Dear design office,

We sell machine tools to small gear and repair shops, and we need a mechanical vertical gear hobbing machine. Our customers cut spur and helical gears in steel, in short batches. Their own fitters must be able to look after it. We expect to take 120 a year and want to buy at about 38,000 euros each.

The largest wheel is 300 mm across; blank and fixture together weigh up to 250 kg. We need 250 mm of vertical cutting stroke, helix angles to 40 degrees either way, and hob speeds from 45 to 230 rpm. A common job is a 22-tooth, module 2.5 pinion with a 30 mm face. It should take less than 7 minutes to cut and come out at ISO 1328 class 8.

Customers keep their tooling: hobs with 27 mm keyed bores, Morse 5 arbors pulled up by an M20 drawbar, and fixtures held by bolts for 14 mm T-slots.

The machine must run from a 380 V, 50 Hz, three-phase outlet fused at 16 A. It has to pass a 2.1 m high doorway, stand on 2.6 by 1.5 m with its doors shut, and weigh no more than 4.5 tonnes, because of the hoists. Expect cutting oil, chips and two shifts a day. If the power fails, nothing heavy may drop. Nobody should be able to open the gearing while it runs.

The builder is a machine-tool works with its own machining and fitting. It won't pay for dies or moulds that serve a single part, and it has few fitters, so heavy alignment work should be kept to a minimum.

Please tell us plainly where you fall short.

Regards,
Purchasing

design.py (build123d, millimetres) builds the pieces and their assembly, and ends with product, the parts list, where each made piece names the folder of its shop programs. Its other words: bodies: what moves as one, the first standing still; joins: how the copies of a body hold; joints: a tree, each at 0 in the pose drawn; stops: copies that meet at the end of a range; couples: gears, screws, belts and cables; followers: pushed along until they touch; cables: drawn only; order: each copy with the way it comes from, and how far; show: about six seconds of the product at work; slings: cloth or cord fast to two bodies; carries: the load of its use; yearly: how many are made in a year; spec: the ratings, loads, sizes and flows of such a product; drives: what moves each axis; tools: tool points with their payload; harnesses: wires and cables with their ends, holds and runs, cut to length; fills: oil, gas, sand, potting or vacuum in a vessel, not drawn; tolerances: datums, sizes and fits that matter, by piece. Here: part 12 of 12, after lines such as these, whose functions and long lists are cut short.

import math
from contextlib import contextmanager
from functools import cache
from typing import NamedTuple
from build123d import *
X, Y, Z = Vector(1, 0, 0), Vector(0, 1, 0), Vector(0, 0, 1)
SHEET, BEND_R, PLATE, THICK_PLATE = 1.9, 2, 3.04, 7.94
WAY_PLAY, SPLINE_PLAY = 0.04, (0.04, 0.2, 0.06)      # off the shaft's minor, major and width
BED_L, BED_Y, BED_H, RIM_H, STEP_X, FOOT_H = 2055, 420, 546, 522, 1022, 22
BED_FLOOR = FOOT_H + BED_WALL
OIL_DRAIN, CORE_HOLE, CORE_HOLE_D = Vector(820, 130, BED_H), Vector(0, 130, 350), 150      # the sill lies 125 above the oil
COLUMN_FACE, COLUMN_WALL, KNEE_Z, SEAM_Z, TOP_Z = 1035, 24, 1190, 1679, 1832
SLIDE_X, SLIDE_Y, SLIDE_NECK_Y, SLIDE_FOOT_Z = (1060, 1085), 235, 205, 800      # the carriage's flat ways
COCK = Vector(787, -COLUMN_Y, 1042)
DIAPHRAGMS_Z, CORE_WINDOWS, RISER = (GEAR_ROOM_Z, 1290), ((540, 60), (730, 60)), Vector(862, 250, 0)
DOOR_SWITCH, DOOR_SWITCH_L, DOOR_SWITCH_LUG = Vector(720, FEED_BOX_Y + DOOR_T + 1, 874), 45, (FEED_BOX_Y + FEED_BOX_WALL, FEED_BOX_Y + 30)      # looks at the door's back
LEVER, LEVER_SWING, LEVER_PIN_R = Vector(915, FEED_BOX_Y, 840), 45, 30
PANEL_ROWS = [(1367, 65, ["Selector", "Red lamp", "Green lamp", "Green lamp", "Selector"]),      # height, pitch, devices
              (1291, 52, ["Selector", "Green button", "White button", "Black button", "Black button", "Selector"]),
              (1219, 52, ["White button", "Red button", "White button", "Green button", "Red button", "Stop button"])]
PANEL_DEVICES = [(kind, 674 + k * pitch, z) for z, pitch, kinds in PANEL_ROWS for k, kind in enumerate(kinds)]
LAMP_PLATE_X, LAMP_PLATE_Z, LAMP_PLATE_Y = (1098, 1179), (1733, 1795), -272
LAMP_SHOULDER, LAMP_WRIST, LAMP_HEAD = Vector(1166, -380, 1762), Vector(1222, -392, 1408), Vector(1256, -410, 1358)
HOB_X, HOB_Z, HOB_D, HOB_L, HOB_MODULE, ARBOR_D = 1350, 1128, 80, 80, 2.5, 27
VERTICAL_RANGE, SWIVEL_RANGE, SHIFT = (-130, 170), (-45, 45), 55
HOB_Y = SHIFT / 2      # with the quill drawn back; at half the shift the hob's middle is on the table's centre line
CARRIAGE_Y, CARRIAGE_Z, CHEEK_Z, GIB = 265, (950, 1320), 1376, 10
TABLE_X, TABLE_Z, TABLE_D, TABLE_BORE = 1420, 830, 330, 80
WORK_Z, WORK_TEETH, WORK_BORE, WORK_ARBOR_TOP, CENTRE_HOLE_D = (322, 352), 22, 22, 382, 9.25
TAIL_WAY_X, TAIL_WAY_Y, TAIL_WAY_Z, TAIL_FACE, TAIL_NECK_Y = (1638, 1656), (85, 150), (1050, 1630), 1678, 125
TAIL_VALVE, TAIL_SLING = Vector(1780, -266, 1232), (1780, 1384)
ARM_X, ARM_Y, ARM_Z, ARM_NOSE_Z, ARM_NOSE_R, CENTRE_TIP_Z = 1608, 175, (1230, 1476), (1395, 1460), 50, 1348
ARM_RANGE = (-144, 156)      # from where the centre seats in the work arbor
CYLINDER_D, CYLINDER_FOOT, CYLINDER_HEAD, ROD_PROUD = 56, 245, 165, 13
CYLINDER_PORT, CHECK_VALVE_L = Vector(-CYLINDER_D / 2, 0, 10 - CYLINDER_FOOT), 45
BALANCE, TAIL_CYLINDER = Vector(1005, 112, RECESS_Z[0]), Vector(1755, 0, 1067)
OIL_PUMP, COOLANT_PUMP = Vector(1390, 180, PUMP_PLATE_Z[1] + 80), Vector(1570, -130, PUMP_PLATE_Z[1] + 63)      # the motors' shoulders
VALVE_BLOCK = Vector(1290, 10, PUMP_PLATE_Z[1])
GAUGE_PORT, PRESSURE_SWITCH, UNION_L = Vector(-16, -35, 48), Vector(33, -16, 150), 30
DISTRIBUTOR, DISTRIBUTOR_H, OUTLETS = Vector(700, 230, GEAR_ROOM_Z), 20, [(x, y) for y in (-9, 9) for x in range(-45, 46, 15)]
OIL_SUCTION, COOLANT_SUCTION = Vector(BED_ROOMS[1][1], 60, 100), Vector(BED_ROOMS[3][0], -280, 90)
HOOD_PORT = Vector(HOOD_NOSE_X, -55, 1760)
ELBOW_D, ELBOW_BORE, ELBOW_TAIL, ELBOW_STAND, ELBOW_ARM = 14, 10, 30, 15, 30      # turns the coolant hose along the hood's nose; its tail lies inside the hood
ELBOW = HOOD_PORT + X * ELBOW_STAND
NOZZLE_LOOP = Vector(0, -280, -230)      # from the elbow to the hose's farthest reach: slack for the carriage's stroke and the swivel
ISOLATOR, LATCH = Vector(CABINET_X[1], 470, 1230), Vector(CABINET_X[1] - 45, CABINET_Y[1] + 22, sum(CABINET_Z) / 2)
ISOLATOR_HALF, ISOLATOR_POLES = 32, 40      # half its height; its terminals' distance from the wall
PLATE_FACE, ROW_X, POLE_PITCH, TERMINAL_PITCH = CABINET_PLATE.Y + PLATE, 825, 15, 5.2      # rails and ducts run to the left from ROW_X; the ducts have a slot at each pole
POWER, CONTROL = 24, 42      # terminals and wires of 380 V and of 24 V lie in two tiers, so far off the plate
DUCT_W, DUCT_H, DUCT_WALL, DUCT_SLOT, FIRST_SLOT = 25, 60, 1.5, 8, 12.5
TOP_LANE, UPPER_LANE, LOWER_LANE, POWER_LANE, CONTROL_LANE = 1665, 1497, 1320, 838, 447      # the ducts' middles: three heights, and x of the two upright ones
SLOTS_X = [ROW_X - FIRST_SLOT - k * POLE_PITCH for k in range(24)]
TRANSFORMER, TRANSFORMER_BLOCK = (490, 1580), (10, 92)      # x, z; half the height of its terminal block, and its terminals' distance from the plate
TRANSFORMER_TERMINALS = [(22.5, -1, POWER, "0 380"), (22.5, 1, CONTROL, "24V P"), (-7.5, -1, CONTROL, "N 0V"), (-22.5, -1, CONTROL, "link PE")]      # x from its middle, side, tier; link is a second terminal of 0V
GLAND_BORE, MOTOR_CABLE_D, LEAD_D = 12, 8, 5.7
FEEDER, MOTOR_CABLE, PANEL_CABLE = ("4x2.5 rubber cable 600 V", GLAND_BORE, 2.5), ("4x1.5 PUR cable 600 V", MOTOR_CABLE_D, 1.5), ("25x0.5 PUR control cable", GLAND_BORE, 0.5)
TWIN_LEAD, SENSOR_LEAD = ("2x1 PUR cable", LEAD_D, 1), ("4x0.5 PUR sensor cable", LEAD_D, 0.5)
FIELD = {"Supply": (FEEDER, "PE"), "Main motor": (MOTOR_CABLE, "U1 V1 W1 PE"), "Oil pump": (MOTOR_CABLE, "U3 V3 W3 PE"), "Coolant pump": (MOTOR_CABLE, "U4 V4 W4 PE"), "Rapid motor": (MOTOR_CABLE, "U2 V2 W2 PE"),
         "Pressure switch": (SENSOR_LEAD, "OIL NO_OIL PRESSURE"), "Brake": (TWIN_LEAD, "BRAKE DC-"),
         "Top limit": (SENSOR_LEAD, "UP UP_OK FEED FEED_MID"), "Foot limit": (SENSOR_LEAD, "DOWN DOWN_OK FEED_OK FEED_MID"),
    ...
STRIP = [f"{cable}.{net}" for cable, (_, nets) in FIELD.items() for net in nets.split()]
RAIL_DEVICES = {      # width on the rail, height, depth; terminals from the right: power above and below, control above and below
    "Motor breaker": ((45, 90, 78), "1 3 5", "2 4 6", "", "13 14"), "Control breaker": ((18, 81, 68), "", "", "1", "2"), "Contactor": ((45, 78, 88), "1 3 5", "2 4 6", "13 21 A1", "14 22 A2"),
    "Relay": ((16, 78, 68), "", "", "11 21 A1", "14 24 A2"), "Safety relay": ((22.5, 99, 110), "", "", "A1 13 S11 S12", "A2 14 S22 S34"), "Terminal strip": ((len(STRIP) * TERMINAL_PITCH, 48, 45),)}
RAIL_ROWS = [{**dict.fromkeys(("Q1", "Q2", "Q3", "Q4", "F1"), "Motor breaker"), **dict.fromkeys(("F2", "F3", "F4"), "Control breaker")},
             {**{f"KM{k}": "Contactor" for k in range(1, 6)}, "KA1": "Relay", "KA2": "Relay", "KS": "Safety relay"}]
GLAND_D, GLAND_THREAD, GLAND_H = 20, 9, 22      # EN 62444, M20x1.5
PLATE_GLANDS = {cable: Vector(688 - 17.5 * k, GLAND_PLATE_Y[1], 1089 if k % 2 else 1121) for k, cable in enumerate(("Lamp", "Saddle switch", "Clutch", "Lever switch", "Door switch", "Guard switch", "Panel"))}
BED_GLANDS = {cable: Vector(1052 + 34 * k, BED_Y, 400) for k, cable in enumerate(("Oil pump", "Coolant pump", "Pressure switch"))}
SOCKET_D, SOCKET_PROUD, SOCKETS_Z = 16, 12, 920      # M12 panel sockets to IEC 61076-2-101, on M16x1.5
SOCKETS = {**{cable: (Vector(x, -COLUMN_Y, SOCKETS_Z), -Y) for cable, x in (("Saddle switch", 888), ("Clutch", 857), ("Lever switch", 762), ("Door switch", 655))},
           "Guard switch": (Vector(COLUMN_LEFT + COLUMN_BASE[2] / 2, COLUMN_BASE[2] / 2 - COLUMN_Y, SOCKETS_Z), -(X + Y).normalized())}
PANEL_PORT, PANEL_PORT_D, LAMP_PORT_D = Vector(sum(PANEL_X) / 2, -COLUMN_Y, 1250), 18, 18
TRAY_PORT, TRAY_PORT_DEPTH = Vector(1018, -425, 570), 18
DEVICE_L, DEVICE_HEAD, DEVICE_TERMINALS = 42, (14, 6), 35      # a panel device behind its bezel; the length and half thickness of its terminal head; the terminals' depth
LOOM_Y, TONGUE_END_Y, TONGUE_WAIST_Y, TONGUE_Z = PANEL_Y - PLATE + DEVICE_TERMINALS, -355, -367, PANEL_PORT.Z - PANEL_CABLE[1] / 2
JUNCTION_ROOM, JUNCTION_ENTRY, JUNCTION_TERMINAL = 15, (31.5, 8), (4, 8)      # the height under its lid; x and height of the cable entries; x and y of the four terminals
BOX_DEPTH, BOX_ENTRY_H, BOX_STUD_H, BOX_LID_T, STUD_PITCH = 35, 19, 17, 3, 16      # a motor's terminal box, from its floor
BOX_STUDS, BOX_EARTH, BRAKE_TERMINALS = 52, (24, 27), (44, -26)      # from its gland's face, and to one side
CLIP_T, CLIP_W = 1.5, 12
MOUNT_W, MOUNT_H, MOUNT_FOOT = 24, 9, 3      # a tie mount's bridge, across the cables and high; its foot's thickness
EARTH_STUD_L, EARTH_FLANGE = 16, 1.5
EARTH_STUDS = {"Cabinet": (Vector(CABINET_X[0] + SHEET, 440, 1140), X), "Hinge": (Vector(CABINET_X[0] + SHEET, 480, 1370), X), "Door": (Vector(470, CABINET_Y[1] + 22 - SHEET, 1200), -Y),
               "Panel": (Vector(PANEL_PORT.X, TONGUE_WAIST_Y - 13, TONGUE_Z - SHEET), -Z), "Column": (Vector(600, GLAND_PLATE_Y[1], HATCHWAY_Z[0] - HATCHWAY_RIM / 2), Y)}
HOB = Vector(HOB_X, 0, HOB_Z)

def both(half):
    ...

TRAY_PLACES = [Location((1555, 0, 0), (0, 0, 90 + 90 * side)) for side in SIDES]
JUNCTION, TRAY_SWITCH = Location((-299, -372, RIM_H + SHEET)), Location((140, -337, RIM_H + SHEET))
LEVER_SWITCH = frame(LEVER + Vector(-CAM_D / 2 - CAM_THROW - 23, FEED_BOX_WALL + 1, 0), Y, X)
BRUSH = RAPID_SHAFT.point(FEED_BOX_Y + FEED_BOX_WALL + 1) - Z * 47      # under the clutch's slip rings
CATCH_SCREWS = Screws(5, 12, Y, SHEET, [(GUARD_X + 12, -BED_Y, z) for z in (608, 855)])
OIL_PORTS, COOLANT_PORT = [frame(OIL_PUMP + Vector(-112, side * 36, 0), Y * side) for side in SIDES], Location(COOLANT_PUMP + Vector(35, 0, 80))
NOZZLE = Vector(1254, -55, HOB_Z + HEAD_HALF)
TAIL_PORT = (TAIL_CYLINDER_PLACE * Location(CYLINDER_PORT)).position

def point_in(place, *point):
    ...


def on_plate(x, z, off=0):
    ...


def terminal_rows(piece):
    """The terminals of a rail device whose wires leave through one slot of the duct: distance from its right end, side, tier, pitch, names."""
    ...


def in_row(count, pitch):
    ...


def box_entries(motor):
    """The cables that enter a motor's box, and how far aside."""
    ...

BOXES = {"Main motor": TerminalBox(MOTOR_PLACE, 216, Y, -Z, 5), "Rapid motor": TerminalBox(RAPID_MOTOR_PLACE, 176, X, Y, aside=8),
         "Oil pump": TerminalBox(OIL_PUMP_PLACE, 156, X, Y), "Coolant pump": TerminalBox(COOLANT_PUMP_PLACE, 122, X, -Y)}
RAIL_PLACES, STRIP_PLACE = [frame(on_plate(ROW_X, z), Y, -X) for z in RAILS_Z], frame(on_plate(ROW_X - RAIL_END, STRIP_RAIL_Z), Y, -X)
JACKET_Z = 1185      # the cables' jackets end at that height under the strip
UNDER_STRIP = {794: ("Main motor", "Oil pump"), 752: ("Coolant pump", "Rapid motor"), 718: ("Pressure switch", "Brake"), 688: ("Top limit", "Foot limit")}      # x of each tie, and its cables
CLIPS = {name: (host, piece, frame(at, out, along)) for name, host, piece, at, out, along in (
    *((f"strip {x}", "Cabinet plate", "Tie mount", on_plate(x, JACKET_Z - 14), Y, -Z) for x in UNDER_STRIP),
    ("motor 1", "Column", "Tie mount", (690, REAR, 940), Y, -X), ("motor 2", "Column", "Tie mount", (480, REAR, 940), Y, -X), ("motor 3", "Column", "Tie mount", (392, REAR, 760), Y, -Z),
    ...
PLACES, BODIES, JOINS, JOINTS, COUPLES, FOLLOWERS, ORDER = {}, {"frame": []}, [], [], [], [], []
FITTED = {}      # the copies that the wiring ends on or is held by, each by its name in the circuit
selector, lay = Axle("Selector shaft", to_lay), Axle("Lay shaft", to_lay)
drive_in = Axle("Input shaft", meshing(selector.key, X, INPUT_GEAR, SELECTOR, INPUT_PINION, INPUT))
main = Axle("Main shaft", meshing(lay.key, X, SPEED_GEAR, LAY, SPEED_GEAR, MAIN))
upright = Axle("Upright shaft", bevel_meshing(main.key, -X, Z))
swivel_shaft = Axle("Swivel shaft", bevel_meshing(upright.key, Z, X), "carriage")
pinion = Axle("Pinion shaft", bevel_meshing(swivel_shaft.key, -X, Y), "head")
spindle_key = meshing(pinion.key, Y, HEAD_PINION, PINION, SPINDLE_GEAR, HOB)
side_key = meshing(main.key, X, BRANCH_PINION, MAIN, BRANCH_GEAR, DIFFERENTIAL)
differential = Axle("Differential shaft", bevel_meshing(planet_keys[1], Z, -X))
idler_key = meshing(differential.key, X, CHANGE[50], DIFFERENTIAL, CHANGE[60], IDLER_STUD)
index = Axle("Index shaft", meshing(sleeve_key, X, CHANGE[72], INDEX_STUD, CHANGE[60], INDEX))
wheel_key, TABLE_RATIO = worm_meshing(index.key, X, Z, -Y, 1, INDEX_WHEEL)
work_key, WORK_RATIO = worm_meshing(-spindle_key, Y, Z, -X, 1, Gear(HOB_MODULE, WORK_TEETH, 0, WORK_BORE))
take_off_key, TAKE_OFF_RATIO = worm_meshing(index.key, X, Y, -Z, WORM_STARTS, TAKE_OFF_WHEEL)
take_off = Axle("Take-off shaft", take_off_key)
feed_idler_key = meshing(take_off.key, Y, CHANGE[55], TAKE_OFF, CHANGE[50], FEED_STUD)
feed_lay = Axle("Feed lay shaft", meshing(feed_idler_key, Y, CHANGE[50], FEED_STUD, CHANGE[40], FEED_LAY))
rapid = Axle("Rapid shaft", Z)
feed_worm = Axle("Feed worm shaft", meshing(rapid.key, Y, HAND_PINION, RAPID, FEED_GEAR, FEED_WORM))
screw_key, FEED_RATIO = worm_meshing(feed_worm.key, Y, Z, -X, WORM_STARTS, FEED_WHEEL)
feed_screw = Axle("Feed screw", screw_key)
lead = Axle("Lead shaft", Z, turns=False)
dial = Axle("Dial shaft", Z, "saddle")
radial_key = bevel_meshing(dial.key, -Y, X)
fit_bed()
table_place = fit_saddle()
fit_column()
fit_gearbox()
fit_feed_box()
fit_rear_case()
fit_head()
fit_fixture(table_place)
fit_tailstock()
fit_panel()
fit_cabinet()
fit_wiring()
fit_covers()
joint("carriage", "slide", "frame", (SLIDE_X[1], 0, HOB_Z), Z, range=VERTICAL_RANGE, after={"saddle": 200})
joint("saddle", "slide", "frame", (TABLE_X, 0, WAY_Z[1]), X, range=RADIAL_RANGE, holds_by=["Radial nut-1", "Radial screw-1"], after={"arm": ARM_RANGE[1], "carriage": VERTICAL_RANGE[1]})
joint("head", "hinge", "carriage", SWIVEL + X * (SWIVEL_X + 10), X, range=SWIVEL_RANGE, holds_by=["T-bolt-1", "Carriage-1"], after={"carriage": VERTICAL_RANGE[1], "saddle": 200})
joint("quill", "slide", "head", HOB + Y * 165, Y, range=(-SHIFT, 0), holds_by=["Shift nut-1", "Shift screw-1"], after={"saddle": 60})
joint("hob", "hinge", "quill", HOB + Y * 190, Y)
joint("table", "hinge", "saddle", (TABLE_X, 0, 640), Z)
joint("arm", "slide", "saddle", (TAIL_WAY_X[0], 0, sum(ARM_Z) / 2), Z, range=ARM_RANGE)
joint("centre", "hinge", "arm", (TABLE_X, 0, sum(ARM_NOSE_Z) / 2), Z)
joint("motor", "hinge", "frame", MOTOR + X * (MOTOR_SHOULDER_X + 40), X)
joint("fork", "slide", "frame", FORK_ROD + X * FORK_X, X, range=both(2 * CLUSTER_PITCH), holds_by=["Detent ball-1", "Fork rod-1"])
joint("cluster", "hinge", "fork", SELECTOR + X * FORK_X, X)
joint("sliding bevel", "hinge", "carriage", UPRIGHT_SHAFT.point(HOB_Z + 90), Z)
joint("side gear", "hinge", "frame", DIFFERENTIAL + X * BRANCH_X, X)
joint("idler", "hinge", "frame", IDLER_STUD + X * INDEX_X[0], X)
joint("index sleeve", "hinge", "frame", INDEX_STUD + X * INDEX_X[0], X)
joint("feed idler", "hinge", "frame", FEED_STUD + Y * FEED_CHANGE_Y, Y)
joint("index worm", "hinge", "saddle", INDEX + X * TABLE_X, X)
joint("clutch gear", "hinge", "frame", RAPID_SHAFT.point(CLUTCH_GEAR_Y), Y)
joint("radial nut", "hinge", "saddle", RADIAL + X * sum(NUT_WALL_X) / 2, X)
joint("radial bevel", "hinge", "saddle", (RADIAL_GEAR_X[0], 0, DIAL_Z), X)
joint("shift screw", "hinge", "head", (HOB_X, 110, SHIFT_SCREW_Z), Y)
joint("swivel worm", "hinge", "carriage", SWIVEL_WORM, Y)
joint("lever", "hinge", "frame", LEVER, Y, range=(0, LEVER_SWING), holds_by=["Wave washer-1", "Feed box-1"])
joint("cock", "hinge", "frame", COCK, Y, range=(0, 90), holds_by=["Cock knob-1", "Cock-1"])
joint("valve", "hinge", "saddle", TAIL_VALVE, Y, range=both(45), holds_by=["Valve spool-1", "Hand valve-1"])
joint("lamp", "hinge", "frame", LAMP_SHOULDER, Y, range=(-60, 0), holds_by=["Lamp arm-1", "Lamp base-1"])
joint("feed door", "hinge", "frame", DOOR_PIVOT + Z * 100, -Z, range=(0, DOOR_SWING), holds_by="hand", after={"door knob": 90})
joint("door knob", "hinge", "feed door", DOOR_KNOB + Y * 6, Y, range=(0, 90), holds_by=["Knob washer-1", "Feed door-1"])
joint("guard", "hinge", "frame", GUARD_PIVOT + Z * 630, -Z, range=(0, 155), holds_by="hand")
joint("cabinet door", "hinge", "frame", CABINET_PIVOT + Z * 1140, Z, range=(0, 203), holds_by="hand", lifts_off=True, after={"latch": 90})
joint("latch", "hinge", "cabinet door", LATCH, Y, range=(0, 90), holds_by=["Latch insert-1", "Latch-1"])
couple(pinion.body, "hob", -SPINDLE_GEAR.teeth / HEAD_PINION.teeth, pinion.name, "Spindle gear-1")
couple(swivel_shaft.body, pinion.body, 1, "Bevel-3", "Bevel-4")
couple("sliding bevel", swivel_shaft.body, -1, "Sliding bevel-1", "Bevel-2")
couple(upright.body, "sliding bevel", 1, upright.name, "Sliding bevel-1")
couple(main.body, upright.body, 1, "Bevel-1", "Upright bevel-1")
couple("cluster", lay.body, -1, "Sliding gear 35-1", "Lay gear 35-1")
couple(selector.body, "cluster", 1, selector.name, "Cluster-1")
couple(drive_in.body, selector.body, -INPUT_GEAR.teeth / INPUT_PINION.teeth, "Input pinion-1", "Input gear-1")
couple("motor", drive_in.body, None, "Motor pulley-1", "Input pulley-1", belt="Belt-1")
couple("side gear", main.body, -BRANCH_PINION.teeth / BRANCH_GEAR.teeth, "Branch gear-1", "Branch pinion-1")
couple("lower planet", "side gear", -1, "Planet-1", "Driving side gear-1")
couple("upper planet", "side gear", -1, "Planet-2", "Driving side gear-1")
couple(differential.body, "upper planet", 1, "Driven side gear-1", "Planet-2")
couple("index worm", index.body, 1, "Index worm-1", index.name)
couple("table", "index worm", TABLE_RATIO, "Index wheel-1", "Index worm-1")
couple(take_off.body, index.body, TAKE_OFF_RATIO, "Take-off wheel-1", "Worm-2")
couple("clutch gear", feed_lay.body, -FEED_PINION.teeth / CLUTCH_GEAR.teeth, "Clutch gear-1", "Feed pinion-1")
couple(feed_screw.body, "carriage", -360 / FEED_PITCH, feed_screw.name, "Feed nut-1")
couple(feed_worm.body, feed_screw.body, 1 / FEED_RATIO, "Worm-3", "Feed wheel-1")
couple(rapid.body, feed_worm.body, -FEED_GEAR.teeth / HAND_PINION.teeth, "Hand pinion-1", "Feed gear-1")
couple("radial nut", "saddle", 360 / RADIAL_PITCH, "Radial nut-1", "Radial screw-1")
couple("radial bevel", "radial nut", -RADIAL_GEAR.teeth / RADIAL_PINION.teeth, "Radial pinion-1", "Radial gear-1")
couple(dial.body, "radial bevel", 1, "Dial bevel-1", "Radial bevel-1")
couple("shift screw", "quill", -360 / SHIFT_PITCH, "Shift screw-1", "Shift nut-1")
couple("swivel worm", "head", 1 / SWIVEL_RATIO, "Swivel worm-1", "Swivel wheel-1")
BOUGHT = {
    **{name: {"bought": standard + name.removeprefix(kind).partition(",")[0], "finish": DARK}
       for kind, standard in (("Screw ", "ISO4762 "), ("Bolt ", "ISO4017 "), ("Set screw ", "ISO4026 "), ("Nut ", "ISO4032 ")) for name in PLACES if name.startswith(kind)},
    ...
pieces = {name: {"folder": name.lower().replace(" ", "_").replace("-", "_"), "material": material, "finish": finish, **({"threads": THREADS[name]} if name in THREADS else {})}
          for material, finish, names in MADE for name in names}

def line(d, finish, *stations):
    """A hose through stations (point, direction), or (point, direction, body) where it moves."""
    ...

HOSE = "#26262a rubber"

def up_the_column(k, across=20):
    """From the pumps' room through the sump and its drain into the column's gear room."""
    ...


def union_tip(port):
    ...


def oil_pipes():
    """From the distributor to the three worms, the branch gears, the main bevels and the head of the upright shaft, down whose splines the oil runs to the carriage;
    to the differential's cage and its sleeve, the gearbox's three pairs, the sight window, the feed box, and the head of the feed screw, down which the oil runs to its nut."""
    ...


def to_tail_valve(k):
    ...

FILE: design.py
LINES = [
    # Oil: sump, pump, valve block; from there to the balance cylinder, the gears, the tailstock's valve and cylinder, and back to the sump
    line(18, HOSE, (OIL_SUCTION + X * 55, X), ((1200, 66, 190), (1, 0, 0.6)), (union_tip(OIL_PORTS[0]), Y)),
    line(12, HOSE, (union_tip(OIL_PORTS[1]), Y), (OIL_PUMP + Vector(-90, 20, 90), -Y), (OIL_PUMP + Vector(-60, -100, 30), -Z), (VALVE_BLOCK + Vector(30, 35, 40), -Y)),
    line(12, HOSE, (VALVE_BLOCK + Vector(-50, 15, 25), -X), *up_the_column(0), ((880, 112, 670), (1, 0, 0.6)), (BALANCE + CYLINDER_PORT, X)),
    line(8, HOSE, (VALVE_BLOCK + Vector(-50, -15, 25), -X), *up_the_column(1, -38), ((752, 300, 720), Z), (DISTRIBUTOR + Vector(50, 37, -10), -Y)),
    *oil_pipes(),
    line(12, HOSE, (VALVE_BLOCK + Vector(-50, 0, 42), -X), ((1140, -80, 250), (-1, -1, 1)), ((STEP_X, -CORE_HOLE.Y, CORE_HOLE.Z - 45), -X), ((900, -CORE_HOLE.Y, BED_FLOOR + 30), -Z)),
    *(line(12, HOSE, *to_tail_valve(k)) for k in range(2)),
    line(8, HOSE, (TAIL_VALVE + Vector(0, 60, 12), Y, "saddle"), (TAIL_CYLINDER + Vector(0, -CYLINDER_D / 2, CYLINDER_HEAD - 45), Y, "saddle")),
    line(8, HOSE, (TAIL_VALVE + Vector(0, 60, -12), Y, "saddle"), (TAIL_CYLINDER + Vector(0, -155, -12), -Z, "saddle"), (TAIL_PORT - Y * CHECK_VALVE_L, Y, "saddle")),
    # the check valve on the cylinder's foot holds the arm up until pressure for lowering it reaches the valve's pilot
    line(6, HOSE, (TAIL_CYLINDER + Vector(0, -CYLINDER_D / 2, CYLINDER_HEAD - 60), -Y, "saddle"), (TAIL_CYLINDER + Vector(0, -118, -12), -Z, "saddle"), (TAIL_PORT + Vector(0, -30, 15), -Z, "saddle")),
    # Coolant: tank, pump, cock, nozzle
    line(18, HOSE, (COOLANT_SUCTION - X * 50, -X), ((1560, -300, 140), Z), ((1620, -265, 205), (1, 0.5, 0)), ((1672, -175, COOLANT_PUMP.Z), Y), (COOLANT_PUMP + X * 70, -X)),
    line(16, HOSE, (union_tip(COOLANT_PORT), Z), ((1500, -50, 372), -X), ((1160, 120, 340), (-1, 0.4, 0)), *up_the_column(2), (RISER + Z * 800, Z), (RISER + Z * 920, Z), ((840, 0, 1060), -Y), (COCK + Y * 60, -Y)),
    line(16, HOSE, (COCK + Vector(0, 45, 16), Z), *(((CORE_WINDOWS[1][0], 20, z), Z) for z in (DIAPHRAGMS_Z[1], SEAM_Z)), (HOOD_PORT - X * 60, X), (HOOD_PORT - X * ELBOW_TAIL, X)),
    line(14, HOSE, (ELBOW - Y * ELBOW_ARM, -Y), (ELBOW + NOZZLE_LOOP, -Z, "carriage"), (NOZZLE + Vector(-27, 0, 90), -Z, "head")),
]

# Supply: 380 V, 50 Hz, three phases and earth from a 16 A feeder, to the isolator Q0 and on to the breakers Q1 to Q4 and F1.
#   Main motor 8.8 A: Q1, KM1.      Rapid motor 2.8 A: Q2, KM2 up, KM3 down.      Oil pump 2 A: Q3, KM4.      Coolant pump 0.4 A: Q4, KM5.      Transformer T1 0.45 A: F1. Each breaker is set to that current.
# 24 V, 6.6 A from T1, with 0V earthed: F2 for coils, safety relay and signal lamps, 1.6 A; F3 for the lamp, 1.7 A; F4 behind T1's rectifier, 1.9 A.
#   F4 feeds the rapid motor's brake (1.1 A) through KA1, and the feed clutch (0.8 A) through KA2.
# The safety relay KS gives RUN, which feeds every coil, while feed door and guard are shut, the stop button is out and no breaker has tripped.
# The hob needs oil pressure. The lever chooses feed or rapid travel, and the hand-feed selector locks both out. Each limit switch stops the feed, and the rapid travel toward it.
# KA1 lifts the brake whenever the rapid shaft has to turn: with KM2, KM3, the clutch or the hand-feed selector. The feed screw locks itself, so the carriage stays up.
# A net is wired from each terminal to the next, so that none takes more than the two wires of a twin ferrule. A cable's name stands for its terminal of that net on the strip.
PHASES = list(zip("135", "246", "UVW"))
MAINS = {f"L{k + 1}": [f"Q0.{out}", *(f"{tag}.{pin}" for tag in ("Q1", "Q2", "Q3", "Q4", "F1") if (tag, pin) != ("F1", "3"))] for k, (pin, out, _) in enumerate(PHASES)}
MAIN_LINKS = {f"Q1{phase}": [f"Q1.{out}", f"KM1.{pin}"] for pin, out, phase in PHASES}
BRANCHES = {**{f"Q{k}{phase}": [f"Q{k}.{out}", f"{contactor}.{pin}"] for k, contactor in ((3, "KM4"), (4, "KM5")) for pin, out, phase in PHASES},
            **{f"Q2{phase}": [f"Q2.{out}", f"KM3.{pin}", f"KM2.{pin}"] for pin, out, phase in PHASES}, "F1U": ["F1.2", "T1.380"], "F1W": ["F1.6", "T1.0"]}
OUTGOING = {**{f"{phase}{k}": [f"{contactor}.{out}", motor] for k, contactor, motor in ((1, "KM1", "Main motor"), (3, "KM4", "Oil pump"), (4, "KM5", "Coolant pump")) for _, out, phase in PHASES},
            **{f"{phase}2": [f"KM3.{crossed}", f"KM2.{out}", "Rapid motor"] for (_, out, phase), crossed in zip(PHASES, "642")}}
SECONDARY = {"T24V": ["T1.24V", "F3.1", "F2.1"], "RECTIFIED": ["T1.P", "F4.1"]}
CONTROL_NETS = {
    "0V>PE": ["T1.link", "Column earth.PE"], "PE": ["T1.PE", "Cabinet earth"],
    "0V": ["T1.0V", "Lamp", "Panel", "KS.A2", "KA2.A2", "KA1.A2", *(f"KM{k}.A2" for k in range(5, 0, -1))],
    "LAMP_24V": ["F3.2", "Panel"], "LAMP": ["Panel", "Lamp"], "WITHDRAWN": ["Saddle switch", "Panel"],
    "DC+": ["F4.2", "KA1.11", "KA2.11"], "DC-": ["T1.N", "Clutch", "Brake"], "BRAKE": ["KA1.14", "Brake"], "CLUTCH": ["KA2.14", "Clutch"],
    "24V": ["Saddle switch", "F2.2", "KS.A1", "Q1.13"], **{f"Q{k}_ON": [f"Q{k}.14", f"Q{k + 1}.13"] for k in (1, 2, 3)}, "Q4_ON": ["Q4.14", "KS.13"], "RUN": ["Panel", "KS.14", "KA2.21", "KM3.13", "KM2.13"],
    "S11": ["KS.S11", "Door switch"], "DOOR": ["Door switch", "Guard switch"], "GUARD1": ["Guard switch", "Panel"], "GUARD2": ["Guard switch", "Panel"],
    "S12": ["Panel", "KS.S12"], "S22": ["Panel", "KS.S22"], "RESET": ["Panel", "KM1.22"], "S34": ["KM1.21", "KS.S34"],
    "OIL_HOLD": ["Panel", "KM4.13"], "OIL": ["Panel", "Pressure switch", "KM4.14", "KM4.A1"], "NO_OIL": ["Pressure switch", "Panel"], "PRESSURE": ["Pressure switch", "Panel"],
    "HOB_HOLD": ["Panel", "KM1.14"], "HOB": ["Panel", "KM1.A1", "KM1.13"], "COOLANT": ["Panel", "KM5.A1"],
    "POWER_FEED": ["Panel", "Lever switch"], "RAPID": ["Lever switch", "Panel"], "FEED": ["Lever switch", "Top limit"], "FEED_MID": ["Top limit", "Foot limit"], "FEED_OK": ["Foot limit", "KA2.A1"],
    "UP": ["Panel", "Top limit"], "UP_OK": ["Top limit", "KM3.22"], "UP_COIL": ["KM3.21", "KM2.A1"], "DOWN": ["Panel", "Foot limit"], "DOWN_OK": ["Foot limit", "KM2.22"], "DOWN_COIL": ["KM2.21", "KM3.A1"],
    "BRAKE_OFF": ["KM2.14", "KM3.14", "KA2.24", "Panel", "KA1.A1"]}
PANEL_NETS = {      # on the terminals of each device, in the order of PANEL_DEVICES
    "lamp switch": "LAMP_24V LAMP", "no oil": "NO_OIL 0V", "ready": "RUN 0V", "table withdrawn": "WITHDRAWN 0V", "coolant switch": "OIL COOLANT",
    "hand feed": "POWER_FEED RUN BRAKE_OFF", "oil start": "OIL_HOLD OIL", "hob inch": "SET_UP HOB", "rapid up": "RAPID UP", "rapid down": "RAPID DOWN", "cut or set up": "HOB_HOLD HOB_READY SET_UP",
    "reset": "S12 RESET", "oil stop": "RUN OIL_HOLD", "flush": "OIL COOLANT", "hob start": "HOB_HOLD HOB", "hob stop": "PRESSURE HOB_READY", "stop button": "GUARD1 S12 GUARD2 S22"}
AMPS = {**{net: amps for k, amps in enumerate((8.8, 2.8, 2, 0.4), 1) for phase in "UVW" for net in (f"Q{k}{phase}", f"{phase}{k}")},
        **{net: 11.7 for k in "123" for net in ("L" + k, "SUPPLY" + k)}, "F1U": 0.45, "F1W": 0.45,      # the rapid motor adds its share for seconds only
        "T24V": 3.3, "0V": 3.3, "24V": 1.6, **{f"Q{k}_ON": 1.4 for k in range(1, 5)}, "RUN": 1.4, "OIL_HOLD": 0.9, "OIL": 0.9, "LAMP_24V": 1.7, "LAMP": 1.7,
        "RECTIFIED": 1.9, "DC+": 1.9, "DC-": 1.9, "BRAKE": 1.1, "CLUTCH": 0.8, "PE": 0, "0V>PE": 0, "SPARE1": 0, "SPARE2": 0}
COIL_AMPS, EARTH_COLOUR, BOND = 0.3, "green-yellow", "4 mm2 flex green-yellow"
M12_COLOURS = {"1": "brown", "2": "white", "3": "blue", "4": "black"}      # IEC 60947-5-2: supply on 1 and 3, a break contact on 2, a make contact on 4
M12_PINS = {"Pressure switch": "124", "Lamp": "13", "Saddle switch": "14", "Clutch": "13", "Lever switch": "124", "Door switch": "41", "Guard switch": "241"}
LAID_AFTER, HARNESSES = FITTED["earth", "Column"], []


def cores(cable):
    """Net, pin and colour of each core."""
    kind, nets = FIELD[cable][0], "SUPPLY1 SUPPLY2 SUPPLY3 PE".split() if cable == "Supply" else FIELD[cable][1].split()
    pins = M12_PINS.get(cable, [str(k + 1) for k in range(len(nets))])
    colours = [M12_COLOURS[pin] for pin in pins] if kind is SENSOR_LEAD else ["brown", "blue"] if kind is TWIN_LEAD else ["black"] * len(nets) if kind is PANEL_CABLE else ["brown", "black", "grey", None]
    return [(net, pin, EARTH_COLOUR if net == "PE" else colour) for net, pin, colour in zip(nets, pins, colours)]


def wire_of(net):
    """In the cabinet, to IEC 60204-1: black for 380 V, red for 24 V, white for its earthed side, blue for direct current."""
    if net in {**MAINS, **MAIN_LINKS, **BRANCHES, **OUTGOING}:
        return f"{2.5 if AMPS[net] > 8 else 1.5} mm2 black"
    if "PE" == net[-2:]:
        return "1.5 mm2 " + EARTH_COLOUR
    return "1.5 mm2 red" if net == "T24V" else "1 mm2 white" if net == "0V" else "0.75 mm2 blue" if net in ("RECTIFIED", "DC+", "DC-", "BRAKE", "CLUTCH") else "0.75 mm2 red"


def middle(points):
    return sum(points, Vector()) / len(points)


def strip_terminal(name, side):
    height = RAIL_DEVICES["Terminal strip"][0][1]
    return STRIP_PLACE.position + Vector(-(STRIP.index(name) + 0.5) * TERMINAL_PITCH, POWER, side * height / 2)


class Harness:
    """Ends and holds are named as they are added, and a run lists them in turn with its free lengths and the points that it is led by."""

    def __init__(self, name, cable=None, after=LAID_AFTER):
        self.ends, self.holds, self.runs, self.wires, self.cables = {}, {}, [], [], []
        HARNESSES.append({"name": name, "after": after, **vars(self)})
        self.cable = cable

    def end(self, name, on, by, at, out, **more):
        self.ends[name] = {**({"on": on} if on else {}), "by": by, "at": list(Vector(at)), "along" if by == "strip" else "out": list(out), **more}
        return name

    def terminals(self, name, on, pins, out, by="ferrule", **more):
        return self.end(name, on, by, middle(pins.values()), out, pins={pin: list(at) for pin, at in pins.items()}, **more)

    def lug(self, stud, out):
        foot, axis = EARTH_STUDS[stud]
        return self.end(stud.lower() + " stud", FITTED["earth", stud], "ring M6", foot + axis * EARTH_FLANGE * (stud != "Column"), out, row=list(axis))

    def plug(self, **more):
        mouth, out = SOCKETS[self.cable]
        return self.end("plug", FITTED["socket", self.cable], "M12 4", mouth + out * SOCKET_PROUD, out, keyed="numbered sleeves on plug and socket", **more)

    def hold(self, name, by, at, along):
        self.holds[name] = {**({"by": by} if by else {}), "at": list(at), "along": list(along)}
        return name

    def gland(self, wall):
        return self.hold(wall + " gland", *FITTED[wall, self.cable])

    def clip(self, name):
        place = CLIPS[name][2]
        return self.hold("clip " + name, FITTED["clip", name], point_in(place, 0, 0, CLIP_T + LEAD_D / 2), Plane(place).x_dir)

    def tie(self, name, *bundle):
        """On a tie mount, alone or side by side with the other cables of a bundle."""
        place, sizes = CLIPS[name][2], {cable: FIELD[cable][0][1] + 0.2 for cable in bundle or [self.cable]}
        r, before = sizes[self.cable] / 2, list(sizes.values())[:list(sizes).index(self.cable)]
        self.holds["tie " + name] = {"tie": FITTED["clip", name], "at": list(point_in(place, 0, sum(before) + r - sum(sizes.values()) / 2, MOUNT_H + r)), "along": list(Plane(place).x_dir)}
        return "tie " + name

    def run(self, *via, **how):
        self.runs.append({"via": [list(step) if isinstance(step, (Vector, tuple)) else step for step in via], **how})

    def dress(self, *via, **how):
        self.run(*via, dressed=True, **how)

    def wire(self, net, start, end, size):
        self.wires.append([net, start, end, size, AMPS.get(net, COIL_AMPS)])

    def sheath(self, start, end):
        kind, d, _ = FIELD[self.cable][0]
        self.cables.append({"kind": kind, "d": d, "from": start, "to": end, "cores": [[net, pin, pin, colour, AMPS.get(net, COIL_AMPS)] for net, pin, colour in cores(self.cable)]})

    def lay(self, *via):
        """A cable from end to end."""
        self.run(*via)
        self.sheath(via[0], via[-1])

    def fan(self, jacket, end, earth=None):
        """The cores, from where the jacket ends to their terminals."""
        for net, pin, colour in cores(self.cable):
            self.wire(net, f"{jacket}.{pin}", f"{earth}.1" if earth and net == "PE" else f"{end}.{pin}", f"{FIELD[self.cable][0][2]} mm2 {colour}")


class FieldCable(Harness):
    """From its terminals on the strip, out through its gland in the cabinet's floor or gland plate."""

    def __init__(self, cable, after=LAID_AFTER):
        super().__init__(cable, cable, after)
        pins = {pin: strip_terminal(f"{cable}.{net}", -1) for net, pin, _ in cores(cable)}
        self.start, (_, seal, out), under = self.gland("cabinet"), FITTED["cabinet", cable], middle(pins.values())
        strip, jacket = self.terminals("strip", "Terminal strip-1", pins, -Z), Vector(under.X, under.Y, JACKET_Z)
        if cable == "Panel":      # too thick to bend here, so it is stripped at its gland
            self.run(self.start, 15, self.end("jacket", None, "strip", seal + out * 15, out))
            self.dress("jacket", seal + out * 36, (under.X, seal.Y + 36, seal.Z + 26), jacket - Z * 8, strip)
        elif cable in PLATE_GLANDS:
            self.dress(self.start, (seal.X, under.Y, seal.Z), jacket - Z * 14, self.end("jacket", None, "strip", jacket, Z))
            self.dress("jacket", strip)
        else:
            tie = next(self.tie(f"strip {x}", *pair) for x, pair in UNDER_STRIP.items() if cable in pair)
            tied = Vector(self.holds[tie]["at"])
            self.run(self.start, math.ceil((tied - seal - Z * 50).length + 50), tie, JACKET_Z - tied.Z, self.end("jacket", None, "strip", (tied.X, tied.Y, JACKET_Z), Z))
            self.dress("jacket", strip)
        self.fan("jacket", strip)

    def lead_to(self, *via):
        self.run(self.start, *via)
        self.sheath("jacket", via[-1])

    def into_box(self, motor, *via):
        box, aside = BOXES[motor], box_entries(motor)[self.cable]
        axes, on, gland = Plane(box.place), motor + "-1", self.gland("box")
        jacket = self.end("box jacket", None, "strip", box.point(GLAND_THREAD + 3, aside), -axes.x_dir)
        self.run(self.start, *via, gland, GLAND_H - 5 + GLAND_THREAD + 3, jacket)
        self.sheath("jacket", jacket)
        if self.cable == "Brake":
            self.terminals("board", on, {pin: box.point(BRAKE_TERMINALS[0], aside + y) for pin, y in zip("12", both(4))}, axes.x_dir)
        else:
            lug, studs = f"ring M{box.stud}", {pin: box.point(BOX_STUDS, aside + y, BOX_STUD_H) for pin, y in zip("123", in_row(3, STUD_PITCH))}
            self.terminals("board", on, studs, axes.x_dir, lug, row=list(axes.z_dir))
            self.dress(jacket, box.point(BOX_EARTH[0], aside), self.end("earth", on, lug, box.point(BOX_EARTH[0], aside + BOX_EARTH[1], BOX_STUD_H), -axes.y_dir, row=list(axes.z_dir)))
        self.dress(jacket, "board")
        self.fan(jacket, "board", "earth")


def slot_at(x):
    return min(SLOTS_X, key=lambda slot: abs(slot - x))


def cabinet_terminals():
    """Each group of terminals whose wires leave through one slot: copy, terminals, the side they leave on, tier."""
    for row in RAIL_ROWS:
        for tag, piece in row.items():
            on, corner = FITTED["rail", tag]
            for u, side, tier, pitch, names in terminal_rows(piece):
                yield on, {f"{tag}.{name}": corner + Vector(-u - v, tier, side * RAIL_DEVICES[piece][0][1] / 2) for name, v in zip(names, in_row(len(names), pitch))}, side, tier
    for x, side, tier, names in TRANSFORMER_TERMINALS:
        yield "Transformer-1", {"T1." + name: on_plate(TRANSFORMER[0] + x - u, TRANSFORMER[1] + side * TRANSFORMER_BLOCK[0], TRANSFORMER_BLOCK[1]) for name, u in zip(names.split(), in_row(2, POLE_PITCH / 2))}, side, tier
    groups = {}
    for name in STRIP:
        at = strip_terminal(name, 1)
        groups.setdefault((slot_at(at.X), POWER if name.split(".")[1] in OUTGOING else CONTROL), {})[name] = at
    yield from (("Terminal strip-1", pins, 1, tier) for (_, tier), pins in groups.items())


def duct_harness(name, nets):
    """Single wires from terminal to terminal, each through the nearest slot and along the ducts."""
    h, pin_of, stations = Harness(name), {}, {}
    nets = {net: [t if "." in t else f"{t}.{net}" for t in chain] for net, chain in nets.items()}
    wanted = {t for chain in nets.values() for t in chain}
    for on, pins, side, tier in cabinet_terminals():
        if pins := {t: at for t, at in pins.items() if t in wanted}:
            marks = {t: str(STRIP.index(t) + 1) if t in STRIP else t.split(".")[1] for t in pins}
            first, at = next(iter(pins)), middle(pins.values())
            end = h.terminals(f"{'X' if first in STRIP else first.split('.')[0]}:{marks[first]}", on, {marks[t]: p for t, p in pins.items()}, Z * side)
            pin_of.update({t: f"{end}.{mark}" for t, mark in marks.items()})
            lane = min(TOP_LANE, UPPER_LANE, LOWER_LANE, key=lambda z: abs(z - at.Z - side * 50))
            station = on_plate(slot_at(at.X), lane, tier)
            way = [(at.X, at.Y, lane - side * 28), station - Z * side * 28] if on == "Transformer-1" else [at + Z * side * 10, station - Z * side * (DUCT_W / 2 + 6)]
            stations.setdefault((-lane, station.X if lane == LOWER_LANE else -station.X), (station, []))[1].append([end, *way])
    stations = [value for _, value in sorted(stations.items())]
    if "Q0.2" in wanted:
        pins = {pin: ISOLATOR + Vector(-ISOLATOR_POLES, y, ISOLATOR_HALF) for pin, y in zip("246", in_row(3, POLE_PITCH))}
        pin_of.update({"Q0." + pin: "Q0." + pin for pin in pins})
        over = middle(pins.values()) + Z * 28
        stations[0][1].append([h.terminals("Q0", "Isolator-1", pins, Z), over, *(on_plate(POWER_LANE, z, POWER) for z in (over.Z, TOP_LANE))])
    trunk, last = [], None
    for k, (station, branches) in enumerate(stations):
        if last and abs(last.Z - station.Z) > 1:
            trunk += [on_plate(CONTROL_LANE, p.Z, CONTROL) for p in (last, station)]
        ways, last = [*branches, *[trunk] * bool(trunk)], station
        if len(ways) == 1:
            trunk = [*ways[0], station]
        elif len(ways) == 2 and k == len(stations) - 1:
            h.dress(*ways[0], station, *reversed(ways[1]))
        else:
            trunk = [h.hold(f"slot {k + 1}", None, station, X)]
            for way in ways:
                h.dress(*way, trunk[0], **({"in": "Duct-1"} if way[0] in (*h.holds, "Q0") else {}))
    for net, chain in nets.items():
        for a, b in zip(chain, chain[1:]):
            h.wire(net, pin_of[a], pin_of[b], wire_of(net))


def wire_panel():
    """The cable is tied to the panel, and its cores go on in two looms between the rows; its slack lies in the column, and lets the panel come 200 forward."""
    h, lanes, stations = FieldCable("Panel", "Device nut-1"), (PANEL_PORT.Z, (PANEL_ROWS[0][0] + PANEL_ROWS[1][0]) / 2), {}
    h.holds["tie"] = {"tie": "Cable tongue-1", "at": [PANEL_PORT.X, TONGUE_WAIST_Y, PANEL_PORT.Z], "along": list(Y)}
    jacket = h.end("panel jacket", None, "strip", (PANEL_PORT.X, TONGUE_WAIST_Y - 7, PANEL_PORT.Z), -Y)
    h.run(h.start, 1020, (580, 250, 1100), (610, 60, 960), (700, -120, 1000), (790, -200, 1230), PANEL_PORT + Y * 50, "tie", 7, jacket)
    h.ends["strip"]["after"] = h.holds[h.start]["after"] = LAID_AFTER
    h.sheath("jacket", jacket)
    chains = {net: [f"{jacket}.{pin}"] for net, pin, _ in cores("Panel")}
    for k, (name, nets) in reversed(list(enumerate(PANEL_NETS.items()))):
        (_, x, z), nets = PANEL_DEVICES[k], nets.split()
        lane = min(lanes, key=lambda height: abs(height - z))
        out = Z if lane > z else -Z
        h.terminals(name, FITTED["panel", k], {str(n + 1): Vector(x + u, LOOM_Y, z) + out * DEVICE_HEAD[1] for n, u in enumerate(in_row(len(nets), 4.5))}, out)
        stations.setdefault((lane, x), []).append([name])
        for n, net in enumerate(nets):
            chains.setdefault(net, []).append(f"{name}.{n + 1}")
    chains["PE"].append(h.lug("Panel", -X) + ".1")
    lug = EARTH_STUDS["Panel"][0] - Z * 3
    h.dress(jacket, (lug.X, lug.Y - 2, PANEL_PORT.Z), lug + Vector(-20, 0, 25), lug + Vector(-65, 0, 25), lug - X * 65, "panel stud")      # the earth core's loop makes it the last to let go
    stations[lanes[0], PANEL_PORT.X] = [[jacket]]
    node = lambda lane, x: f"loom {lanes.index(lane) + 1} at {x:.0f}"
    for lane in lanes:
        row = sorted(x for z, x in stations if z == lane)
        for x in row:
            h.hold(node(lane, x), None, Vector(x, LOOM_Y, lane), X)
            for branch in stations[lane, x]:
                h.dress(*branch, node(lane, x))
        for a, b in zip(row, row[1:]):
            h.dress(node(lane, a), node(lane, b), cover="ties")
    h.dress(*(node(lane, PANEL_PORT.X) for lane in lanes), cover="ties")
    for net, chain in chains.items():
        for a, b in zip(chain, chain[1:]):
            h.wire(net, a, b, f"{PANEL_CABLE[2]} mm2 " + (EARTH_COLOUR if net == "PE" else "black" if a.startswith(jacket) else "red"))

def wire_power():
    h, (_, seal, _) = Harness("Supply", "Supply"), FITTED["cabinet", "Supply"]
    gland, jacket = h.gland("cabinet"), h.end("jacket", None, "strip", seal + Z * 80, Z)
    feeder, poles = h.end("feeder", None, "open", (970, 2000, FEEDER[1] / 2), -Y), {pin: ISOLATOR + Vector(-ISOLATOR_POLES, y, -ISOLATOR_HALF) for pin, y in zip("123", in_row(3, POLE_PITCH))}
    h.run(gland, 345, (880, 497, 955), (975, 482, 915), h.tie("supply 1"), 342, (985, 474, 620), (972, 440, 500), h.tie("supply 2"), 231, h.tie("supply 3"), 1730, (970, 450, 60), (970, 560, 7), feeder)
    h.run(gland, 80, jacket)
    h.sheath(feeder, jacket)
    earth = strip_terminal("Supply.PE", -1)
    h.dress(jacket, seal + Z * 100, middle(poles.values()) - Z * 45, h.terminals("isolator", "Isolator-1", poles, -Z))
    h.dress(jacket, seal + Z * 95, earth - Z * 110, h.end("earth", "Terminal strip-1", "ferrule", earth, -Z))
    h.fan(jacket, "isolator", "earth")

    h = FieldCable("Main motor")      # its loop under the deck lets the motor move 25 each way, to tension the belt
    h.into_box("Main motor", 178, (785, 388, 950), h.tie("motor 1"), 211, h.tie("motor 2"), 240, (410, 363, 915), h.tie("motor 3"), 199, h.gland("bed"), 390, (385, 372, 490), (420, 372, 340), (370, 371, 285))
    FieldCable("Rapid motor").into_box("Rapid motor", 205, (730, 540, 940), (725, 565, 885))
    FieldCable("Brake").into_box("Rapid motor", 225, (706, 550, 940), (725, 595, 875))
    for way, (cable, mouth) in enumerate(BED_GLANDS.items()):
        h, y, inside = FieldCable(cable), CLIPS["pumps 2"][2].position.Y + (way - 1) * 12, 335 - 25 * way
        to_pumps = [185 + 29 * way, (820 - 10 * way, y, 925), h.tie("pumps 1", *BED_GLANDS), 178, (975, y, 925), h.tie("pumps 2", *BED_GLANDS), 141, h.tie("pumps 3", *BED_GLANDS),
                    376 + 12 * way, (990 + 12 * way, y + 45, 570), mouth + Vector(0, 90, 45), mouth + Y * 55, h.gland("bed"),
                    485 - 22 * way, mouth - Y * 45, (mouth.X, inside, 330), (mouth.X + 25, inside - 10, 200), h.tie("pumps 4", *BED_GLANDS)]
        if cable == "Oil pump":
            h.into_box(cable, *to_pumps, 410, (1370, 280, 155), (1450, 315, 240), (1464, 290, 318))
        elif cable == "Coolant pump":
            h.into_box(cable, *to_pumps, 312, (1350, 245, 152), (1400, 180, 152), h.tie("coolant"), 280, (1410, 15, 165), (1470, 10, 240), (1496, -25, 286))
        else:
            h.lead_to(*to_pumps, 280, (1335, 230, 147), (1376, 170, 147), h.clip("pressure"), 275, (1382, 30, 160), (1392, 5, 260), (1380, -6, 312),
                      h.end("plug", "Valve block-1", "M12 4", VALVE_BLOCK + PRESSURE_SWITCH, Z, exit=list(X)))

    for stud, out, way in (("Cabinet", Z, [(453, 400, 1205), (415, 440, 1185)]), ("Column", -X, [(459, 400, 1180), (500, 396, 1090), (560, 392, 1061)])):
        h = Harness(stud + " earth")
        h.dress(h.end("strip", "Terminal strip-1", "ferrule", strip_terminal(f"{stud} earth.PE", -1), -Z), *way, lug := h.lug(stud, out))
        h.wire("PE", "strip.1", lug + ".1", BOND)
    h = Harness("Door earth", after="@cabinet door")      # hangs beside the hinge, with the length for the door's whole swing
    h.run(h.lug("Hinge", -Z), 330, (430, 490, 1280), (470, 510, 1170), (470, 560, 1140), h.lug("Door", -Z))
    h.wire("PE", "hinge stud.1", "door stud.1", BOND)


def switch_lead(h, k, side):
    place = PLACES["Limit switch"][k - 1]
    return h.end("switch", f"Limit switch-{k}", "lead", point_in(place, side * 33, 0, JUNCTION_ENTRY[1]), Plane(place).x_dir * side)


def wire_switches():
    limits, in_feed_box = ("Top limit", "Foot limit"), ("Clutch", "Saddle switch")
    h = FieldCable("Top limit")
    h.lead_to(158, (730, 425, 965), h.tie("limits 1", *limits), 91, h.tie("limits 2", *limits), 124, h.tie("limits 3", *reversed(limits)), 156, (1025, 362, 1046), (1046, 335, 1054), (1043, 303, 1085), switch_lead(h, 2, -1))
    h = FieldCable("Foot limit")
    h.lead_to(183, (695, 405, 980), h.tie("limits 1", *limits), 91, h.tie("limits 2", *limits), 124, h.tie("limits 3", *reversed(limits)), 158, (1020, 364, 1058), (1046, 356, 1085), (1044, 340, 1110), h.clip("foot limit"),
              190, (1041, 344, 1265), (1042, 322, 1290), switch_lead(h, 3, 1))
    h, port = FieldCable("Lamp"), Vector(LAMP_SHOULDER.X, LAMP_PLATE_Y, LAMP_SHOULDER.Z)      # its slack in the hood lets the plug come out through the port
    h.lead_to(870, (692, 290, 1125), (745, 110, 1220), (755, 80, 1320), (760, 80, 1640), (790, 80, 1692), h.clip("lamp"), 635, (960, 90, 1730), (1150, 40, 1735), (1175, -130, 1745),
              h.end("plug", "Lamp base-1", "M12 4", port, Y))
    for cable, (mouth, out) in SOCKETS.items():      # across the column, too short to sag into the openings to its gear room
        h = FieldCable(cable)
        h.lead_to(5 * round((mouth - PLATE_GLANDS[cable]).length / 5) + 25, PLATE_GLANDS[cable] - Y * 60, mouth - out * 70, h.end("socket", FITTED["socket", cable], "lead", mouth - out * GLAND_THREAD, -out))
    # The feed box is wired on the bench, and plugged in from above before it is pushed home
    h = Harness("Lever lead", "Lever switch", "Grommet-1")
    h.lay(h.plug(exit=list(-Z)), 108, (760, -388, 868), (760, -420, 855), h.clip("lever"), 56, h.end("switch", "Lever switch-1", "lead", point_in(LEVER_SWITCH, -17, 0, 10), -X))
    h = Harness("Door lead", "Door switch", "Grommet-1")
    h.lay(h.plug(exit=list(X)), 150, (735, -380, 915), (742, -370, 885), h.end("switch", "Door switch-1", "lead", DOOR_SWITCH + Y * DOOR_SWITCH_L, Y))
    h = Harness("Clutch lead", "Clutch", "Grommet-1")
    h.lay(h.plug(), 148, (862, -432, 895), (905, -420, 885), h.tie("feed box 1", *in_feed_box), 138, (998, -426, 880), h.tie("feed box 2", *in_feed_box), 150, (1003, -434, 720), (975, -434, 694), h.clip("brush"),
          69, h.end("brushes", "Clutch brush-1", "lead", BRUSH + Vector(20, 13, -17), X))
    for name, side in (("Tray lead", -1), ("Saddle lead", 1)):
        h, box = Harness(name, "Saddle switch", "Grommet-1" if side < 0 else "Limit switch-1"), TRAY_PLACES[0] * JUNCTION
        (entry, z), (face, y), out = JUNCTION_ENTRY, JUNCTION_TERMINAL, Plane(box).x_dir * side
        seal, jacket = h.hold("seal", "Junction box-1", point_in(box, side * entry, 0, z), out), h.end("jacket", None, "strip", point_in(box, side * (entry - 4), 0, z), -out)
        if side < 0:
            far = h.plug()
            h.run(far, 120, (895, -438, 922), (935, -425, 920), h.tie("feed box 1", *in_feed_box), 146, (1004, -426, 884), h.tie("feed box 2", *in_feed_box),
                  117, h.clip("tray port"), 266, TRAY_PORT + Z * 45, TRAY_PORT, (1050, -405, 543), (1100, -360, 535), h.clip("tray 1"), 86, seal)
        else:
            far = switch_lead(h, 1, -1)
            h.run(far, 68, h.clip("tray 4"), 116, h.clip("tray 3"), 116, h.clip("tray 2"), 88, seal)
        h.dress(seal, jacket)
        h.sheath(far, jacket)
        for (net, pin, colour), v in zip(cores("Saddle switch"), both(y)):
            h.dress(jacket, point_in(box, side * (entry - 8), 0, z), point_in(box, side * (entry - 15), v, z), h.end("terminal " + pin, "Junction box-1", "ferrule", point_in(box, side * face, v, z), out))
            h.wire(net, f"{jacket}.{pin}", f"terminal {pin}.1", f"{SENSOR_LEAD[2]} mm2 {colour}")
        if side < 0:
            for spot in (h.holds["clip tray 1"], h.holds[seal], *(end for key, end in h.ends.items() if key != far)):
                spot["after"] = "@feed box"
    h = Harness("Guard lead", "Guard switch", "@guard frame")
    h.lay(h.plug(exit=list(-Z)), 115, (329, -362, 855), h.end("switch", "Guard switch-1", "lead", Vector(CATCH_SCREWS.seats[1]) + Vector(0, SHEET + 16, -8), Y))


for title, nets in (("Mains", MAINS), ("Branches", BRANCHES), ("Outgoing", OUTGOING), ("Secondary", SECONDARY), ("Control", CONTROL_NETS)):
    duct_harness(title, nets)
for link in MAIN_LINKS:
    duct_harness("Link " + link, {link: MAIN_LINKS[link]})
wire_power()
wire_panel()
wire_switches()

HOB_PITCH_D = HOB_D - 2.5 * HOB_MODULE
HOB_LEAN, FULL_DEPTH = -round(math.degrees(math.asin(HOB_MODULE / HOB_PITCH_D)), 2), round((HOB_PITCH_D + HOB_MODULE * WORK_TEETH) / 2 + 0.3 - (TABLE_X - HOB_X), 1)
CUT_SPAN, CUT_TURNS = (0, TABLE_Z + WORK_Z[1] + 6 - HOB_Z), 8

product = {
    "name": "mechanical vertical gear hobbing machine",
    "yearly": 120,
    "pieces": {**pieces, **BOUGHT},
    "bodies": BODIES,
    "joins": JOINS,
    "joints": JOINTS,
    "stops": [{"joint": "arm", "at": ARM_RANGE[0], "between": ["Centre-1", "Work arbor-1"]}],
    "couples": COUPLES,
    "followers": FOLLOWERS,
    "slings": [["Bellows-1", "carriage", "frame"], ["Screw bellows-1", "saddle", "frame"], ["Shaft bellows-1", "saddle", "frame"]],
    "drives": [
        {"joint": "hob", "by": ["Main motor-1", "Main motor shaft-1"], "rated": 240, "peak": 480, "speed": 771},      # 4 kW at 128 rpm, as geared
        {"joint": "carriage", "by": ["Rapid motor-1", "Rapid motor shaft-1"], "rated": 20000, "peak": 30000, "speed": 7.2, "brake": True},
        {"joint": "arm", "by": ["Cylinder-2", "Piston rod-2"], "rated": 2200, "peak": 3100, "speed": 60},      # 25 bar
    ],
    "tools": [{"on": "Table-1", "at": [TABLE_X, 0, TABLE_Z], "payload_kg": 300}, {"on": "Hob arbor-1", "at": list(HOB), "payload_kg": 12}],
    "carries": [{"on": ["Table-1"], "newtons": 3000}],
    "fills": [{"in": "Bed-1", "of": "mineral oil", "litres": 42}, {"in": "Bed-1", "of": "cutting oil", "litres": 55}],
    "tolerances": {
        "Column": {"general": "ISO 2768-mK", "features": [{"at": [sum(SLIDE_X) / 2, y, HOB_Z], "place": 0.02} for y in both(SLIDE_Y)]},
        "Carriage": {"general": "ISO 2768-mK", "features": [{"at": [sum(SLIDE_X) / 2, y, HOB_Z + 60], "place": 0.02} for y in (-SLIDE_Y - WAY_PLAY, SLIDE_Y + GIB)]},
        "Tail column": {"general": "ISO 2768-mK", "features": [{"at": [sum(TAIL_WAY_X) / 2, y, sum(TAIL_WAY_Z) / 2], "place": 0.02} for y in both(TAIL_WAY_Y[1])]},
        "Arm": {"general": "ISO 2768-mK", "features": [{"at": [sum(TAIL_WAY_X) / 2, y, sum(ARM_Z) / 2], "place": 0.02} for y in both(TAIL_WAY_Y[1] + WAY_PLAY)]},
        "together": [["Bed", "Column"], ["Column", "Gearbox"], ["Head", "Head cover"], ["Saddle", "Worm bracket"], ["Bed", "Way"], ["Saddle", "Tail column"], ["Anchor", "Radial screw"], ["Radial screw", "Stop collar"],
                     ["Shear sleeve", "Feed worm shaft"], ["Head", "Swivel wheel"]],      # dowelled once they are aligned
    },
    "cables": LINES,
    "harnesses": HARNESSES,
    "order": ORDER,
    "show": [
        {"move": {"saddle": 200, "arm": 100, "carriage": 60}, "seconds": 0.9},
        {"move": {"head": 25, "quill": -SHIFT}, "seconds": 0.6},
        {"move": {"head": HOB_LEAN, "quill": -HOB_Y, "carriage": CUT_SPAN[0]}, "seconds": 0.9},
        {"move": {"saddle": FULL_DEPTH, "arm": ARM_RANGE[0], "lever": LEVER_SWING}, "seconds": 0.9},
        {"move": {"hob": 360 * CUT_TURNS, "centre": 360 * CUT_TURNS * WORK_RATIO, "carriage": CUT_SPAN[1]}, "seconds": 2.6, "steady": True},
        {"move": {"saddle": 60, "arm": 0, "lever": 0}, "seconds": 0.6},
    ],
    "spec": {
        "size": [None, 1300, TOP_Z], "volts": 380, "watts": 6000,
        "grams": 4000000,
        "mates": [["Spindle-1", "MT5 socket"], ["Hob arbor-1", "MT5 shank"], ["Hob arbor-1", "hob arbor 27"], ["Hob-1", "hob bore 27", list(HOB + Y * (HOB_Y + HOB_L / 2)), list(Y)], ["Table-1", "T-slot 14"], ["Panel-1", "22 hole"],
                  ["Motor plate-1", "IEC 112M base"], ["Rear case-1", "IEC 90 B5 input"]],
        "work": [{"drive": "carriage", "by": "motor", "out": "carriage", "travel": 300, "newtons": 8000, "rated": 20000},
                 {"drive": "arm", "by": "fluid", "out": "arm", "travel": 300, "newtons": 1500, "rated": 2200}],
        "flows": [{"of": "oil", "bar": 0, "in": list(OIL_SUCTION - X * 60), "out": list(OIL_SUCTION + X * 55), "bore": 10},
                  {"of": "oil", "bar": 0, "in": list(COOLANT_SUCTION + X * 60), "out": list(COOLANT_SUCTION - X * 55), "bore": 10}],
        "loads": [{"on": "Hob arbor-1", "newtons": 6000, "way": [0, 0, 1], "at": list(HOB)}, {"joint": "hob", "newton_metres": 240}],
    },
}
